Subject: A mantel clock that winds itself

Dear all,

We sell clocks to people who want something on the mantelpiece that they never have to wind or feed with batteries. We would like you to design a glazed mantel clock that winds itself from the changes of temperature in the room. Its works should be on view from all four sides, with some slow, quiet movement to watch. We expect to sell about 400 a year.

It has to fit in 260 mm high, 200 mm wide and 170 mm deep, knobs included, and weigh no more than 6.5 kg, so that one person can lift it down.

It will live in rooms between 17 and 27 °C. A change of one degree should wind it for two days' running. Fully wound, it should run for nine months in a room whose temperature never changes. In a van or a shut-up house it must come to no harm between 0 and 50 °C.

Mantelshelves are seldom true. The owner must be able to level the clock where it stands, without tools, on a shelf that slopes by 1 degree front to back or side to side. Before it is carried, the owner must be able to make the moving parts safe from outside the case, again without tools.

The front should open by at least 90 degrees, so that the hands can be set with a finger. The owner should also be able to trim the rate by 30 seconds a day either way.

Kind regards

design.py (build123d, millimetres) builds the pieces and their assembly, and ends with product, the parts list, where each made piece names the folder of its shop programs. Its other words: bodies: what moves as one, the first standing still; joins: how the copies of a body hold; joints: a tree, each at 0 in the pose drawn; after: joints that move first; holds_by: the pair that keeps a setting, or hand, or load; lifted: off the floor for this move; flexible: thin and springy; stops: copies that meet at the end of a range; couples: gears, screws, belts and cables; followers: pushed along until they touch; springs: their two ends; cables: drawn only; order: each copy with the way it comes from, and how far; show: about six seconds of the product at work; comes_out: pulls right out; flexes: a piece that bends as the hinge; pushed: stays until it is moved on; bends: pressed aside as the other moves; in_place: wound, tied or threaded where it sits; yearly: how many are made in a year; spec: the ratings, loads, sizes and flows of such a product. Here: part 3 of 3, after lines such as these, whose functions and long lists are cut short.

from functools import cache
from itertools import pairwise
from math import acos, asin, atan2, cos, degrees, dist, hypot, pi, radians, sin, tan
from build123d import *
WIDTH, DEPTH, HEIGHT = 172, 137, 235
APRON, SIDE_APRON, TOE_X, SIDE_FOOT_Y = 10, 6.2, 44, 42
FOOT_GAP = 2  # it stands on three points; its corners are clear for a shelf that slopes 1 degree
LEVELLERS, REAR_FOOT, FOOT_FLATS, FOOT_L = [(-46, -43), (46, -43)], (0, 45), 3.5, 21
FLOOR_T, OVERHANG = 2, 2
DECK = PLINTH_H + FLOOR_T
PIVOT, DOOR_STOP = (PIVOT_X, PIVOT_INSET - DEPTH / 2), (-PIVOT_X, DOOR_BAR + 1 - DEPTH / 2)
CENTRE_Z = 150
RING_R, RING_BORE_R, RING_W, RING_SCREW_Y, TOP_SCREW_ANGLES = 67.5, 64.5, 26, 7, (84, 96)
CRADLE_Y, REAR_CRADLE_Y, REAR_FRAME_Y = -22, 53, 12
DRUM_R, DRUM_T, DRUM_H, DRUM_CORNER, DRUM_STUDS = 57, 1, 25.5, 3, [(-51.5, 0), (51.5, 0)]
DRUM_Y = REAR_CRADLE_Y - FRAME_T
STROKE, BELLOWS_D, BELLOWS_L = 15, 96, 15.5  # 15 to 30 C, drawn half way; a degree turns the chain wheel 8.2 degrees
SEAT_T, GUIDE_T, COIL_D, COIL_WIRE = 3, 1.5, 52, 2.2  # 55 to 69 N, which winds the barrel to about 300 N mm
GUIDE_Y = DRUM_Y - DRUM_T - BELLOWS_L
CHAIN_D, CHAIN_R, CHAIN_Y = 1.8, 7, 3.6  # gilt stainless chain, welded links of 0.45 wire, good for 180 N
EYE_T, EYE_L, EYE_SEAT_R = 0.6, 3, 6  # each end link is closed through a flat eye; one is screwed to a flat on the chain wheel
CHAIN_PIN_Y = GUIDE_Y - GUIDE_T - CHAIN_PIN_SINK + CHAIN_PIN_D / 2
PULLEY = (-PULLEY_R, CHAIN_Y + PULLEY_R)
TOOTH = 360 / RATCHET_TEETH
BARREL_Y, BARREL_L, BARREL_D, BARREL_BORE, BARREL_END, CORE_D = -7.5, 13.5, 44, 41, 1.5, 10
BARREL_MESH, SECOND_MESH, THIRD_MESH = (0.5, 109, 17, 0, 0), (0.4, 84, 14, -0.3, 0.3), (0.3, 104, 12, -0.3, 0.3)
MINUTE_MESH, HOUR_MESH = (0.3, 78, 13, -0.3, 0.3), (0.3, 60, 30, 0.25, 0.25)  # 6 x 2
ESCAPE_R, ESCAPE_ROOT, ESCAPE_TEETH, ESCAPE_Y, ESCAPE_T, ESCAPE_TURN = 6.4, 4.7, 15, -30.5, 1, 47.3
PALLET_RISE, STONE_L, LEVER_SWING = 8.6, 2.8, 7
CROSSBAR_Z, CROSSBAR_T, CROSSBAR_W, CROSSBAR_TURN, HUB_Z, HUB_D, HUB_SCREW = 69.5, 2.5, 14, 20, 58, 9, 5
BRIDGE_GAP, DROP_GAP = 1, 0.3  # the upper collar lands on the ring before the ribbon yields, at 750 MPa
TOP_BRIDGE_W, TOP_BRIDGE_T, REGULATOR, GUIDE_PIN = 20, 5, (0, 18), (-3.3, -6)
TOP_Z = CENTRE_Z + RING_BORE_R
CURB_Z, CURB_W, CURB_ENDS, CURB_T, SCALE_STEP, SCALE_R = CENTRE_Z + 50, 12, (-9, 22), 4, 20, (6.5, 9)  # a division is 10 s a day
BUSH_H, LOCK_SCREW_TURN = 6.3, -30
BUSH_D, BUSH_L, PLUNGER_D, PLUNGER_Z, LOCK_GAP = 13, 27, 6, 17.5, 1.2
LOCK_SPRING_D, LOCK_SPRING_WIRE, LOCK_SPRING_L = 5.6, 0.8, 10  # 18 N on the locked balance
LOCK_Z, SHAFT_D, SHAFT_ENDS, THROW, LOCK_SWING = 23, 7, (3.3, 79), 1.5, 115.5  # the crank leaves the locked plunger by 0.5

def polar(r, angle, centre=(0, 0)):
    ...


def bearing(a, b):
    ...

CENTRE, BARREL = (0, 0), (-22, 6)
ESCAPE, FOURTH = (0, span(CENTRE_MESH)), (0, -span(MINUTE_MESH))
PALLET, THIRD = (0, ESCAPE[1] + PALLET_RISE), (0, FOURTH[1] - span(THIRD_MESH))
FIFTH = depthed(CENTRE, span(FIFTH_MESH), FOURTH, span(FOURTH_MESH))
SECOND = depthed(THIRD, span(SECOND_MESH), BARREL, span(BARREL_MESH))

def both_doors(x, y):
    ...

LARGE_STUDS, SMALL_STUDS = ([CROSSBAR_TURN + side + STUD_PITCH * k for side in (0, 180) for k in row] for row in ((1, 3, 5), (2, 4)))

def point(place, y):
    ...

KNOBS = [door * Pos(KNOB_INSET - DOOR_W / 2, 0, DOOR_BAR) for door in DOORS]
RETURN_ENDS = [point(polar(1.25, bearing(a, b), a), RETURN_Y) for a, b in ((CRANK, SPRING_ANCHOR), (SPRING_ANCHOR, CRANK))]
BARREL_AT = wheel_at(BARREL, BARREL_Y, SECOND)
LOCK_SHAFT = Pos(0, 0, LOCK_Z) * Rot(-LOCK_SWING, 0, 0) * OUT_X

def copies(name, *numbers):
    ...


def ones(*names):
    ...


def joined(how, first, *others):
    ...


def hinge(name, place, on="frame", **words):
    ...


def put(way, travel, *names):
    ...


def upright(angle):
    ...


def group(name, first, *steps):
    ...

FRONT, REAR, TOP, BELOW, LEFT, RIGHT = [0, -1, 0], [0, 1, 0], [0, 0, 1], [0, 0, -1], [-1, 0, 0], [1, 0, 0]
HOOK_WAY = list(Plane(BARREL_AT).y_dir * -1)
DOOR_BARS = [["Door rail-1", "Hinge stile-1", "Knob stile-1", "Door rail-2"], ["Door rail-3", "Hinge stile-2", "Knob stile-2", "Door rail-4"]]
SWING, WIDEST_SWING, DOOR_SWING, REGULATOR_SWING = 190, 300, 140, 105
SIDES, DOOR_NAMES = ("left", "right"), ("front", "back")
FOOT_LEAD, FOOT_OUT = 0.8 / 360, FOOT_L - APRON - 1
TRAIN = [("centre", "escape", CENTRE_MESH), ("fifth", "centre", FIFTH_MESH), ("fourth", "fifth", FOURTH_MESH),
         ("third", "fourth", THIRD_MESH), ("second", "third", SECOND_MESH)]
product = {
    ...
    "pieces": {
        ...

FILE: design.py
        "Knob washer": {"bought": "wave spring washer 5 x 2.2 x 0.12, 15 N at 0.7", "material": "spring steel", "finish": "steel", "flexible": True},
        "Wave washer": {"bought": "DIN137 M2", "finish": "blackened steel"},
    },

    "bodies": {
        "frame": ["Plinth-1"],
        **{f"{name} door": DOOR_BARS[k] + [f"Door pane-{k + 1}"] for k, name in enumerate(DOOR_NAMES)},
        **{f"{name} latch": [f"Knob-{n}", f"Latch-{n}", f"Latch pin-{n}", f"Knob washer-{n}"] for n, name in enumerate(DOOR_NAMES, 1)},
        **{f"{side} foot": [f"Levelling screw-{n}"] for n, side in enumerate(SIDES, 1)},
        **{f"{side} wheel": [f"Thumb wheel-{n}"] for n, side in enumerate(SIDES, 1)},
        "bellows": ["Guide plate-1", "Spring seat-2", "Chain pin-1", "Pin eye-1"],
        "pulley": ["Pulley-1"],
        "chain wheel": ones("Chain wheel", "Wheel eye", "Click arm", "Click", "Steady pin", "Spring post")
        + copies("Small screw", 1, 2, 3) + copies("Click washer", 1, 2),
        "winding": ones("Barrel arbor", "Ratchet", "Arbor hook"),
        "barrel": ones("Barrel", "Barrel cover", "Barrel hook", "Mainspring"),
        **{name: ones(f"{name.title()} pinion", f"{name.title()} wheel") for name in ("second", "third", "fourth", "fifth", "escape", "minute")},
        # the centre pinion drives the cannon pinion only by the tension washer, and slips at 1 N mm when the hands are set
        "centre": ones("Centre pinion", "Centre wheel", "Cannon pinion", "Counterpoise", "Minute collet", "Minute hand", "Hand cap", "Tension washer"),
        "hour": ones("Hour wheel", "Hour collet", "Hour hand"),
        "lever": ones("Pallet arbor", "Lever", "Pallet", "Exit pallet", "Guard pin"),
        "suspension": ones("Ribbon", "Ribbon foot"),
        # the roller turns freely on its pin
        "balance": ones("Balance rim", "Crossbar", "Balance hub", "Balance tube", "Roller carrier", "Roller pin", "Roller", "Ribbon guide")
        + copies("Large stud", *range(1, 7)) + copies("Timing shim", *range(1, 7)) + copies("Small stud", 1, 2, 3, 4)
        + copies("Stop collar", 1, 2) + copies("Set screw", 1, 2, 3, 4),
        "regulator": ones("Regulator screw", "Regulator lever", "Regulator clip"),
        "curb": ones("Curb", "Curb jaw", "Curb leaf") + ["Set screw-5"] + copies("Small screw", 13, 14),
        "lock": ones("Lock shaft", "Crank pin", "Stop pin", "Lock knob"),
        "plunger": ones("Lock plunger", "Lock collar") + ["Small screw-12"],
    },
    "joins": [
        ["Floor-1", "Plinth-1", "solder"],  # all solder is tin-silver, which leaves the brass hard
        *joined("solder", "Latch post-1", "Long rail-1", "Side rail-2", "Front strap-1"),
        *joined("solder", "Hinge post-1", "Long rail-1", "Side rail-1", "Front strap-2"),
        *joined("solder", "Latch post-2", "Long rail-2", "Side rail-1", "Rear strap-2"),
        *joined("solder", "Hinge post-2", "Long rail-2", "Side rail-2", "Rear strap-1"),
        *[[rail, stile, "solder"] for bars in DOOR_BARS for rail in bars[::3] for stile in bars[1:3]],
        *[[f"Latch-{n}", f"{name}-{n}", "press"] for n in (1, 2) for name in ("Knob", "Latch pin")],
        *[[f"Door pane-{k + 1}", bar, "glue"] for k, bars in enumerate(DOOR_BARS) for bar in bars],
        *joined("glue", "Top pane-1", *copies("Long rail", 1, 2), *copies("Side rail", 1, 2)),  # like the door panes, in clear silicone
        # the side panes lie in putty and stay in: a spanner and a stubby key reach the strap screws through the doors
        *joined("glue", "Side pane-1", "Hinge post-1", "Latch post-2"),
        *joined("glue", "Side pane-2", "Hinge post-2", "Latch post-1"),
        *joined("press", "Floor-1", "Lock bush-1", *copies("Floor pin", 1, 2, 3, 4)),
        *[[f"Long rail-{n}", f"Top pivot-{n}", "press"] for n in (1, 2)],
        *joined("press", "Front cradle-1", *copies("Frame pillar", 1, 2, 3), *copies("Mount pillar", 1, 2), *copies("Jewel", 1, 2, 3)),
        *joined("press", "Back plate-1", *copies("Plate pillar", 1, 2, 3, 4), *copies("Jewel", 4, 5, 6)),
        *joined("press", "Front plate-1", "Hour pipe-1", *copies("Jewel", 7, 8, 9, 10)),
        *joined("press", "Rear frame-1", *copies("Click post", 1, 2), "Steady post-1", "Spring post-2"),
        *joined("press", "Click arm-1", "Chain wheel-1", "Spring post-1", "Steady pin-1"),
        *joined("press", "Barrel arbor-1", "Ratchet-1", "Arbor hook-1"),
        *joined("press", "Barrel-1", "Barrel cover-1", "Barrel hook-1"),
        *joined("press", "Top bridge-1", *copies("Banking pin", 1, 2), "Guide pin-1"),
        *[[f"{n} pinion-1", f"{n} wheel-1", "press"] for n in ("Second", "Third", "Fourth", "Fifth", "Centre", "Escape", "Minute")],
        *[[*ones(a, b), "press"] for a, b in (
            ("Pallet arbor", "Lever"), ("Cannon pinion", "Counterpoise"), ("Hour wheel", "Hour collet"), ("Roller carrier", "Roller pin"),
            ("Regulator screw", "Regulator lever"), ("Crossbar", "Balance hub"), ("Pulley block", "Pulley pin"), ("Lock bush", "Key pin"),
            ("Lock shaft", "Crank pin"), ("Lock shaft", "Stop pin"))],
        ["Minute bridge-1", "Jewel-11", "press"],
        *joined("glue", "Lever-1", *ones("Pallet", "Exit pallet", "Guard pin")),  # in shellac, which is warmed to set their depth
        *[[*ones(a, b), "solder"] for a, b in (("Crossbar", "Balance rim"), ("Balance hub", "Balance tube"), ("Lock shaft", "Lock knob"))],
        ["Hour collet-1", "Hour hand-1", "glue"],
        ["Balance tube-1", "Ribbon guide-1", "glue"],
        ["Balance hub-1", "Set screw-4", "glue"], ["Curb-1", "Set screw-5", "glue"],  # set to depth, and held by thread-locking compound
        *joined("solder", "Dial-1", "Bezel-1", *copies("Dial foot", 1, 2)),
        ["Guide plate-1", "Spring seat-2", "solder"],
        *joined("crimp", "Ribbon-1", "Ribbon head-1", "Ribbon foot-1"),
    ],
    "joints": [
        *[{"name": f"{name} door", "type": "hinge", "on": "frame", "moves": f"{name} door", "at": [*pivot, DECK], "axis": TOP,
           "range": [0, DOOR_SWING], "after": {f"{name} latch": 90}, "holds_by": [f"Wave washer-{k + 1}", DOOR_BARS[k][3]]}
          for k, (name, pivot) in enumerate(zip(DOOR_NAMES, both_doors(*PIVOT)))],
        *[{"name": f"{name} latch", "type": "hinge", "on": f"{name} door", "moves": f"{name} latch", "at": list(KNOBS[k].position), "axis": way,
           "holds_by": [f"Knob washer-{k + 1}", DOOR_BARS[k][2]]} for k, (name, way) in enumerate(zip(DOOR_NAMES, (FRONT, REAR)))],
        # from the screw's shoulder until it comes out; the wheels are turned as the clock stands, and it rises on them
        *[{"name": f"{side} wheel", "type": "hinge", "on": "frame", "moves": f"{side} wheel", "at": [*place, APRON], "axis": TOP,
           "range": [-FOOT_GAP / FOOT_LEAD, FOOT_OUT / FOOT_LEAD], "lifted": True} for side, place in zip(SIDES, LEVELLERS)],
        *[{"name": f"{side} foot", "type": "slide", "on": "frame", "moves": f"{side} foot", "at": [*place, APRON], "axis": BELOW,
           "range": [-FOOT_GAP, FOOT_OUT], "lifted": True, "comes_out": True} for side, place in zip(SIDES, LEVELLERS)],
        {"name": "bellows", "type": "slide", "on": "frame", "moves": "bellows", "at": point(CENTRE, GUIDE_Y), "axis": REAR,
         "range": [-STROKE / 2, STROKE / 2], "holds_by": "load"},
        # the chain turns the pulley
        {"name": "pulley", "type": "hinge", "on": "frame", "moves": "pulley", "at": [*PULLEY, CENTRE_Z], "axis": TOP},
        hinge("chain wheel", BARREL),
        hinge("winding", BARREL, holds_by=["Click-2", "Ratchet-1"]),
        hinge("barrel", BARREL),
        *[hinge(name, place) for name, place in (("second", SECOND), ("third", THIRD), ("fourth", FOURTH), ("fifth", FIFTH), ("centre", CENTRE),
                                                 ("escape", ESCAPE), ("minute", FOURTH), ("hour", CENTRE))],
        hinge("lever", PALLET, range=[-LEVER_SWING, LEVER_SWING]),
        {"name": "balance", "type": "hinge", "on": "frame", "moves": "suspension", "at": [0, 0, CURB_Z], "axis": TOP,
         "range": [-WIDEST_SWING, WIDEST_SWING], "flexes": "Ribbon-1"},
        {"name": "lift", "type": "slide", "on": "suspension", "moves": "balance", "at": [0, 0, HUB_Z], "axis": TOP, "range": [0, BRIDGE_GAP]},
        {"name": "regulator", "type": "hinge", "on": "frame", "moves": "regulator", "at": [*REGULATOR, TOP_Z], "axis": TOP,
         "range": [-REGULATOR_SWING, REGULATOR_SWING], "holds_by": ["Regulator screw-1", "Top bridge-1"]},
        {"name": "curb", "type": "slide", "on": "frame", "moves": "curb", "at": [*REGULATOR, CURB_Z], "axis": BELOW},
        {"name": "lock", "type": "hinge", "on": "frame", "moves": "lock", "at": [0, 0, LOCK_Z], "axis": RIGHT, "range": [0, 2 * LOCK_SWING],
         "holds_by": ["Lock plunger-1", "Crank pin-1"]},
        {"name": "plunger", "type": "slide", "on": "frame", "moves": "plunger", "at": [0, 0, DECK], "axis": TOP,
         "range": [-0.3, LOCK_GAP + BRIDGE_GAP]},
    ],
    "stops": [
        *[{"joint": name, "at": angle, "between": between} for k, name in enumerate(("front door", "back door")) for angle, between in (
            (0, [DOOR_BARS[k][0], f"Floor pin-{k + 3}"]), (DOOR_SWING, [DOOR_BARS[k][3], f"Hinge post-{k + 1}"]))],
        {"joint": "bellows", "at": -STROKE / 2, "between": ["Guide plate-1", "Drum cover-1"]},
        {"joint": "bellows", "at": STROKE / 2, "between": ["Click arm-1", "Click post-2"]},
        *[{"joint": "lock", "at": angle, "between": ["Stop pin-1", "Floor-1"]} for angle in (0, 2 * LOCK_SWING)],
        *[{"joint": f"{side} foot", "at": -FOOT_GAP, "between": [f"Levelling screw-{n}", "Plinth-1"]} for n, side in enumerate(SIDES, 1)],
        *[{"joint": "lever", "at": side * LEVER_SWING, "between": ["Lever-1", f"Banking pin-{n}"]} for n, side in ((1, 1), (2, -1))],
        *[{"joint": "regulator", "at": side * REGULATOR_SWING, "between": ["Regulator lever-1", "Ring-1"]} for side in (1, -1)],
        {"joint": "lift", "at": 0, "between": ["Set screw-4", "Ribbon foot-1"]},
        {"joint": "lift", "at": BRIDGE_GAP, "between": ["Stop collar-1", "Ring-1"]},
    ],
    "couples": [
        # the barrel drives the train; the ratios are written backward from the escape wheel, which meters it
        *[{"follows": wheel, "drive": pinion, "ratio": -mesh[2] / mesh[1], "between": ones(f"{wheel.title()} wheel", f"{pinion.title()} pinion")}
          for wheel, pinion, mesh in TRAIN],
        {"follows": "barrel", "drive": "second", "ratio": -BARREL_MESH[2] / BARREL_MESH[1], "between": ["Barrel-1", "Second pinion-1"]},
        {"follows": "minute", "drive": "centre", "ratio": -MINUTE_MESH[2] / MINUTE_MESH[1], "between": ["Minute wheel-1", "Cannon pinion-1"]},
        {"follows": "hour", "drive": "minute", "ratio": -HOUR_MESH[2] / HOUR_MESH[1], "between": ["Hour wheel-1", "Minute pinion-1"]},
        {"follows": "chain wheel", "drive": "bellows", "ratio": degrees(1 / CHAIN_R), "cable": True},
        {"follows": "curb", "drive": "regulator", "ratio": 0.5 / 360, "between": ["Curb-1", "Regulator screw-1"]},
        *[{"follows": f"{side} foot", "drive": f"{side} wheel", "ratio": FOOT_LEAD, "between": [f"Levelling screw-{n}", f"Thumb wheel-{n}"]}
          for n, side in enumerate(SIDES, 1)],
    ],
    "followers": [
        {"joint": "plunger", "between": ["Lock plunger-1", "Crank pin-1"], "toward": 1},
        {"joint": "lift", "between": ["Balance hub-1", "Lock plunger-1"], "toward": -1},
        # the roller only unlocks the lever; the escape tooth then drives the lever, and that the roller
        {"joint": "lever", "between": ["Lever-1", "Roller-1"], "pushed": True},
        {"joint": "escape", "between": ["Escape wheel-1", "Pallet-1", "Exit pallet-1"], "toward": 1, "runs_on": 360 / ESCAPE_TEETH},
    ],
    "bends": [["Click-1", "Ratchet-1"], ["Click-2", "Ratchet-1"]],
    "springs": [
        {"copy": "Large spring-1", "from": ["frame", point(CENTRE, REAR_FRAME_Y)], "to": ["bellows", point(CENTRE, GUIDE_Y - GUIDE_T)]},
        # the capsule only pushes: at full wind the chain holds the guide plate, and the capsule shrinks away from it
        {"copy": "Bellows-1", "from": ["frame", point(CENTRE, DRUM_Y - DRUM_T)], "to": ["bellows", point(CENTRE, GUIDE_Y)]},
        {"copy": "Return spring-1", "from": ["chain wheel", RETURN_ENDS[0]], "to": ["frame", RETURN_ENDS[1]]},
        {"copy": "Regulator spring-1", "from": ["curb", [*REGULATOR, CURB_Z + CURB_T]], "to": ["frame", [*REGULATOR, TOP_Z - TOP_BRIDGE_T]]},
        {"copy": "Lock spring-1", "from": ["frame", [0, 0, PLUNGER_Z - LOCK_SPRING_L]], "to": ["plunger", [0, 0, PLUNGER_Z]]},
        {"copy": "Mainspring-1", "from": ["winding", list((BARREL_AT * Pos(0, -CORE_D / 2, BARREL_L / 2)).position)],
         "to": ["barrel", list((BARREL_AT * Pos(0, -BARREL_BORE / 2, BARREL_L / 2)).position)]},
    ],
    "cables": [{"d": CHAIN_D, "finish": "gold", "through": [
        ["bellows", point(CENTRE, CHAIN_PIN_Y - EYE_L), FRONT], ["frame", point(CENTRE, PULLEY[1]), FRONT],
        ["frame", point((PULLEY[0], 0), CHAIN_Y), LEFT],
        *[[body, point(polar(CHAIN_R, a, BARREL), CHAIN_Y), [sin(radians(a)), 0, -cos(radians(a))]]
          for body, a in (("frame", 270), ("chain wheel", 180 + degrees(asin(EYE_L / CHAIN_R))))]]}],
    "order": [
        {"put": ["Latch post-1"]}, put(RIGHT, 20, "Long rail-1"), put(RIGHT, 20, "Hinge post-1"),
        put(REAR, 20, *copies("Side rail", 1, 2)), put(REAR, 20, "Latch post-2", "Hinge post-2"), put(REAR, 20, "Long rail-2"),
        put(REAR, 10, *copies("Front strap", 1, 2)), put(REAR, 10, *copies("Post screw", 1, 2, 3, 4)),
        put(FRONT, 10, *copies("Rear strap", 1, 2)), put(FRONT, 10, *copies("Post screw", 5, 6, 7, 8)), put(BELOW, 10, *copies("Top pivot", 1, 2)),
        group("balance", "Crossbar-1", put(TOP, 20, "Balance hub-1"), put(BELOW, 20, "Balance rim-1"), put(TOP, 20, "Balance tube-1"),
              *[put([*polar(1, a), 0], 10, f"{name}-{k + 1}")
                for name, row in (("Timing shim", LARGE_STUDS), ("Large stud", LARGE_STUDS), ("Small stud", SMALL_STUDS)) for k, a in enumerate(row)],
              put(TOP, 130, "Stop collar-1"), put(RIGHT, 10, "Set screw-1")),
        group("carrier", "Roller carrier-1", put(FRONT, 10, "Roller-1"), put(TOP, 15, "Roller pin-1")),
        group("suspension", "Top bridge-1", put(BELOW, 10, "Guide pin-1"), put(TOP, 20, "Regulator screw-1"),
              put(TOP, 5, "Regulator lever-1"), put(LEFT, 15, "Regulator clip-1"), put(BELOW, 15, "Regulator spring-1"), put(BELOW, 10, "Curb-1")),
        group("chain wheel", "Chain wheel-1", put(LEFT, 3, "Wheel eye-1"), put(LEFT, 6, "Small screw-1"), put(FRONT, 5, "Click arm-1"),
              put(REAR, 5, "Spring post-1"), *[put(FRONT, 5, name) for name in ("Steady pin-1", "Click washer-1", "Click washer-2", "Click-1")],
              put(FRONT, 5, *copies("Small screw", 2, 3))),
        group("arbor", "Barrel arbor-1", put(HOOK_WAY, 8, "Arbor hook-1")),
        group("barrel", "Barrel-1", put(HOOK_WAY, 5, "Barrel hook-1"), put(REAR, 20, "@arbor"), {"put": ["Mainspring-1"], "in_place": "wound"},
              put(REAR, 25, "Barrel cover-1"), put(REAR, 20, "Ratchet-1"), put(REAR, 20, "@chain wheel")),
        group("front frame", "Front cradle-1", put(FRONT, 5, *copies("Jewel", 1, 2, 3), *copies("Mount pillar", 1, 2)),
              put(REAR, 25, *copies("Frame pillar", 1, 2, 3)), put(REAR, 30, "@barrel")),
        group("pulley", "Pulley block-1", put(LEFT, 15, "Pulley-1"), put(TOP, 18, "Pulley pin-1")),
        group("rear frame", "Rear frame-1", put(FRONT, 5, *copies("Click post", 1, 2), "Steady post-1", "Spring post-2"), put(FRONT, 8, "@pulley"),
              put(REAR, 5, "Spring seat-1"), put(REAR, 15, *copies("Seat screw", 2, 3)), put(FRONT, 5, "Click-2"),
              put(FRONT, 5, *copies("Small screw", 4, 5)), put(TOP, 20, "Return spring-1")),
        *[group(n.lower(), f"{n} pinion-1", put(way, 10, f"{n} wheel-1")) for n, way in (
            ("Second", FRONT), ("Third", FRONT), ("Fourth", REAR), ("Fifth", FRONT), ("Centre", REAR), ("Escape", REAR), ("Minute", REAR))],
        # three wheels overlap, and go into their jewels together
        group("middle wheels", "Cannon pinion-1", *[put(REAR, 12, name) for name in ("@centre", "Tension washer-1", "Counterpoise-1")],
              put(upright(bearing(CENTRE, FIFTH)), 10, "@fifth"), put(upright(bearing(FIFTH, FOURTH)), 10, "@fourth")),
        group("lever", "Lever-1", put(FRONT, 3, *ones("Pallet", "Exit pallet")), put(TOP, 3, "Guard pin-1"), put(FRONT, 12, "Pallet arbor-1")),
        group("back plate", "Back plate-1", put(FRONT, 5, *copies("Jewel", 4, 5, 6), *copies("Plate pillar", 1, 2, 3, 4))),
        group("front plate", "Front plate-1", put(REAR, 12, "Hour pipe-1", *copies("Jewel", 7, 8, 9, 10))),
        group("minute bridge", "Minute bridge-1", put(FRONT, 5, "Jewel-11")),
        group("dial", "Bezel-1", put(REAR, 20, "Dial-1"), put(REAR, 20, *copies("Dial foot", 1, 2))),
        group("hour hand", "Hour collet-1", put(FRONT, 3, "Hour hand-1")),
        group("guide", "Guide plate-1", put(FRONT, 5, "Spring seat-2")),
        group("chain end", "Pin eye-1", put(LEFT, 6, "Chain pin-1")),
        group("cover", "Drum cover-1", put(REAR, 5, *copies("Drum stud", 1, 2)), put(FRONT, 10, *copies("Frame screw", 5, 6)), put(REAR, 35, "@guide")),
        group("drum", "Rear cradle-1", put(FRONT, 55, "Drum-1"), put(FRONT, 55, "Bellows-1")),
        group("works", "Ring-1", put(BELOW, 120, "@balance"), {"put": ["Stop collar-2"], "path": [[0, 0, 112], [0, -25, 0]]},
              {"put": ["@carrier"], "path": [[0, 0, 14], [0, -25, 0]]}, put(RIGHT, 8, "Set screw-2"), put(REAR, 15, "Set screw-3"),
              put(REAR, 35, "@suspension"), {"put": copies("Banking pin", 1, 2), "path": [[0, 0, -8], [0, -15, 0]]},
              *[put(upright(a), 8, f"Sunk screw-{9 + k}") for k, a in enumerate(TOP_SCREW_ANGLES)],
              put(TOP, 165, *ones("Ribbon", "Ribbon head", "Ribbon foot", "Ribbon guide")), put(FRONT, 15, "Ribbon screw-1"),
              {"put": ["Set screw-4"], "path": [[8, 0, 0], [0, 0, -15]]},
              *[{"put": [name], "path": [[x, 0, 0], [0, -20, 0]]} for name, x in (("Set screw-5", -10), ("Curb jaw-1", 10))],
              {"put": ["Curb leaf-1"], "path": [[3, 0, 0], [0, 25, 0]]}, put(RIGHT, 6, *copies("Small screw", 13, 14)),
              put(FRONT, 55, "@front frame"), put(LEFT, 8, "Sunk screw-6"), put(RIGHT, 8, "Sunk screw-8"),
              put(REAR, 45, "@rear frame"), put(REAR, 20, *copies("Frame screw", 1, 2), "Seat screw-1"),
              *[put(FRONT, 45, name) for name in ("@second", "@escape", "@lever", "@back plate")], put(FRONT, 15, *copies("Mount screw", 1, 2)),
              *[put(FRONT, 30, name) for name in ("@middle wheels", "@third", "@minute", "@front plate")],
              put(FRONT, 15, *copies("Small screw", 6, 7, 8, 9), "Hour wheel-1"), put(FRONT, 15, "@minute bridge"),
              put(FRONT, 15, *copies("Small screw", 10, 11)), put(FRONT, 40, "@dial"), put(REAR, 10, *copies("Frame screw", 3, 4)),
              *[put(FRONT, 10, name) for name in ("@hour hand", "Minute hand-1", "Minute collet-1", "Hand cap-1")],
              # the barrel is wound by key, the guide plate pressed down, and the chain's eye drawn through and pinned: it then holds the spring
              put(REAR, 10, "Large spring-1"), put(REAR, 15, "@cover"), put(REAR, 8, "@chain end"),
              put(REAR, 55, "@drum"), put(REAR, 8, *copies("Dome nut", 1, 2)),
              put(LEFT, 8, "Sunk screw-5"), put(RIGHT, 8, "Sunk screw-7")),
        put(BELOW, 190, "@works"), put(BELOW, 20, *copies("Strap spacer", 1, 2)),
        *[step for n, way in ((1, LEFT), (2, RIGHT)) for step in (
            put(way, 5, f"Strap washer-{n}"), put(way, 10, f"Front strap screw-{n}", f"Rear strap screw-{n}"))],
        put(BELOW, 200, *copies("Side pane", 1, 2)), put(BELOW, 5, *copies("Wave washer", 1, 2)),
        *[step for k, (bars, inside, outside) in enumerate(zip(DOOR_BARS, (REAR, FRONT), (FRONT, REAR))) for step in (
            group(f"door {k + 1}", bars[0], put(TOP, 10, *bars[1:3]), put(TOP, 10, bars[3]), put(outside, 3, f"Knob washer-{k + 1}"),
                  put(outside, 10, f"Knob-{k + 1}"), put(inside, 6, f"Latch-{k + 1}"), put(inside, 10, f"Door pane-{k + 1}")),
            put(BELOW, 200, f"@door {k + 1}"), put([inside[1], 0, 0], 9, f"Latch pin-{k + 1}"))],
        group("plunger", "Lock bush-1", put(TOP, 35, "Lock spring-1"), put(TOP, 25, "Lock plunger-1"), put(RIGHT, 5, "Key pin-1"),
              put(TOP, 20, "Lock collar-1"), put([*polar(1, LOCK_SCREW_TURN), 0], 6, "Small screw-12")),
        group("lock", "Lock shaft-1", put(RIGHT, 8, "Lock knob-1"), put(LEFT, 6, "Crank pin-1")),
        group("base", "Plinth-1", put(TOP, 5, "Floor-1"), put(TOP, 15, *copies("Floor pin", 1, 2, 3, 4)), put(TOP, 30, "@plunger"),
              put(RIGHT, 80, "@lock"), put(list(Plane(LOCK_SHAFT).x_dir * -1), 21, "Stop pin-1"), put(TOP, 5, *copies("Door washer", 1, 2)),
              *[{"put": [f"Thumb wheel-{n}"], "path": [[x, 0, 0], [0, 0, -10]]} for n, x in ((1, 20), (2, -20))],
              put(BELOW, 20, "Rear foot-1", *copies("Levelling screw", 1, 2))),
        put(BELOW, 30, "@base"), put(BELOW, 8, *copies("Sunk screw", 1, 2, 3, 4)), put(TOP, 5, "Top pane-1"),
    ],
    "show": [
        {"move": {"front latch": 90}, "seconds": 0.5},
        {"move": {"front door": 110, "balance": SWING}, "seconds": 1.5},
        {"move": {"balance": -SWING, "bellows": STROKE / 2, "winding": 20 * TOOTH}, "seconds": 3},
        {"move": {"balance": 0, "bellows": 0}, "seconds": 1.5},
    ],

    "spec": {"size": [WIDTH + 2 * OVERHANG, None, HEIGHT], "grams": 5600},
}
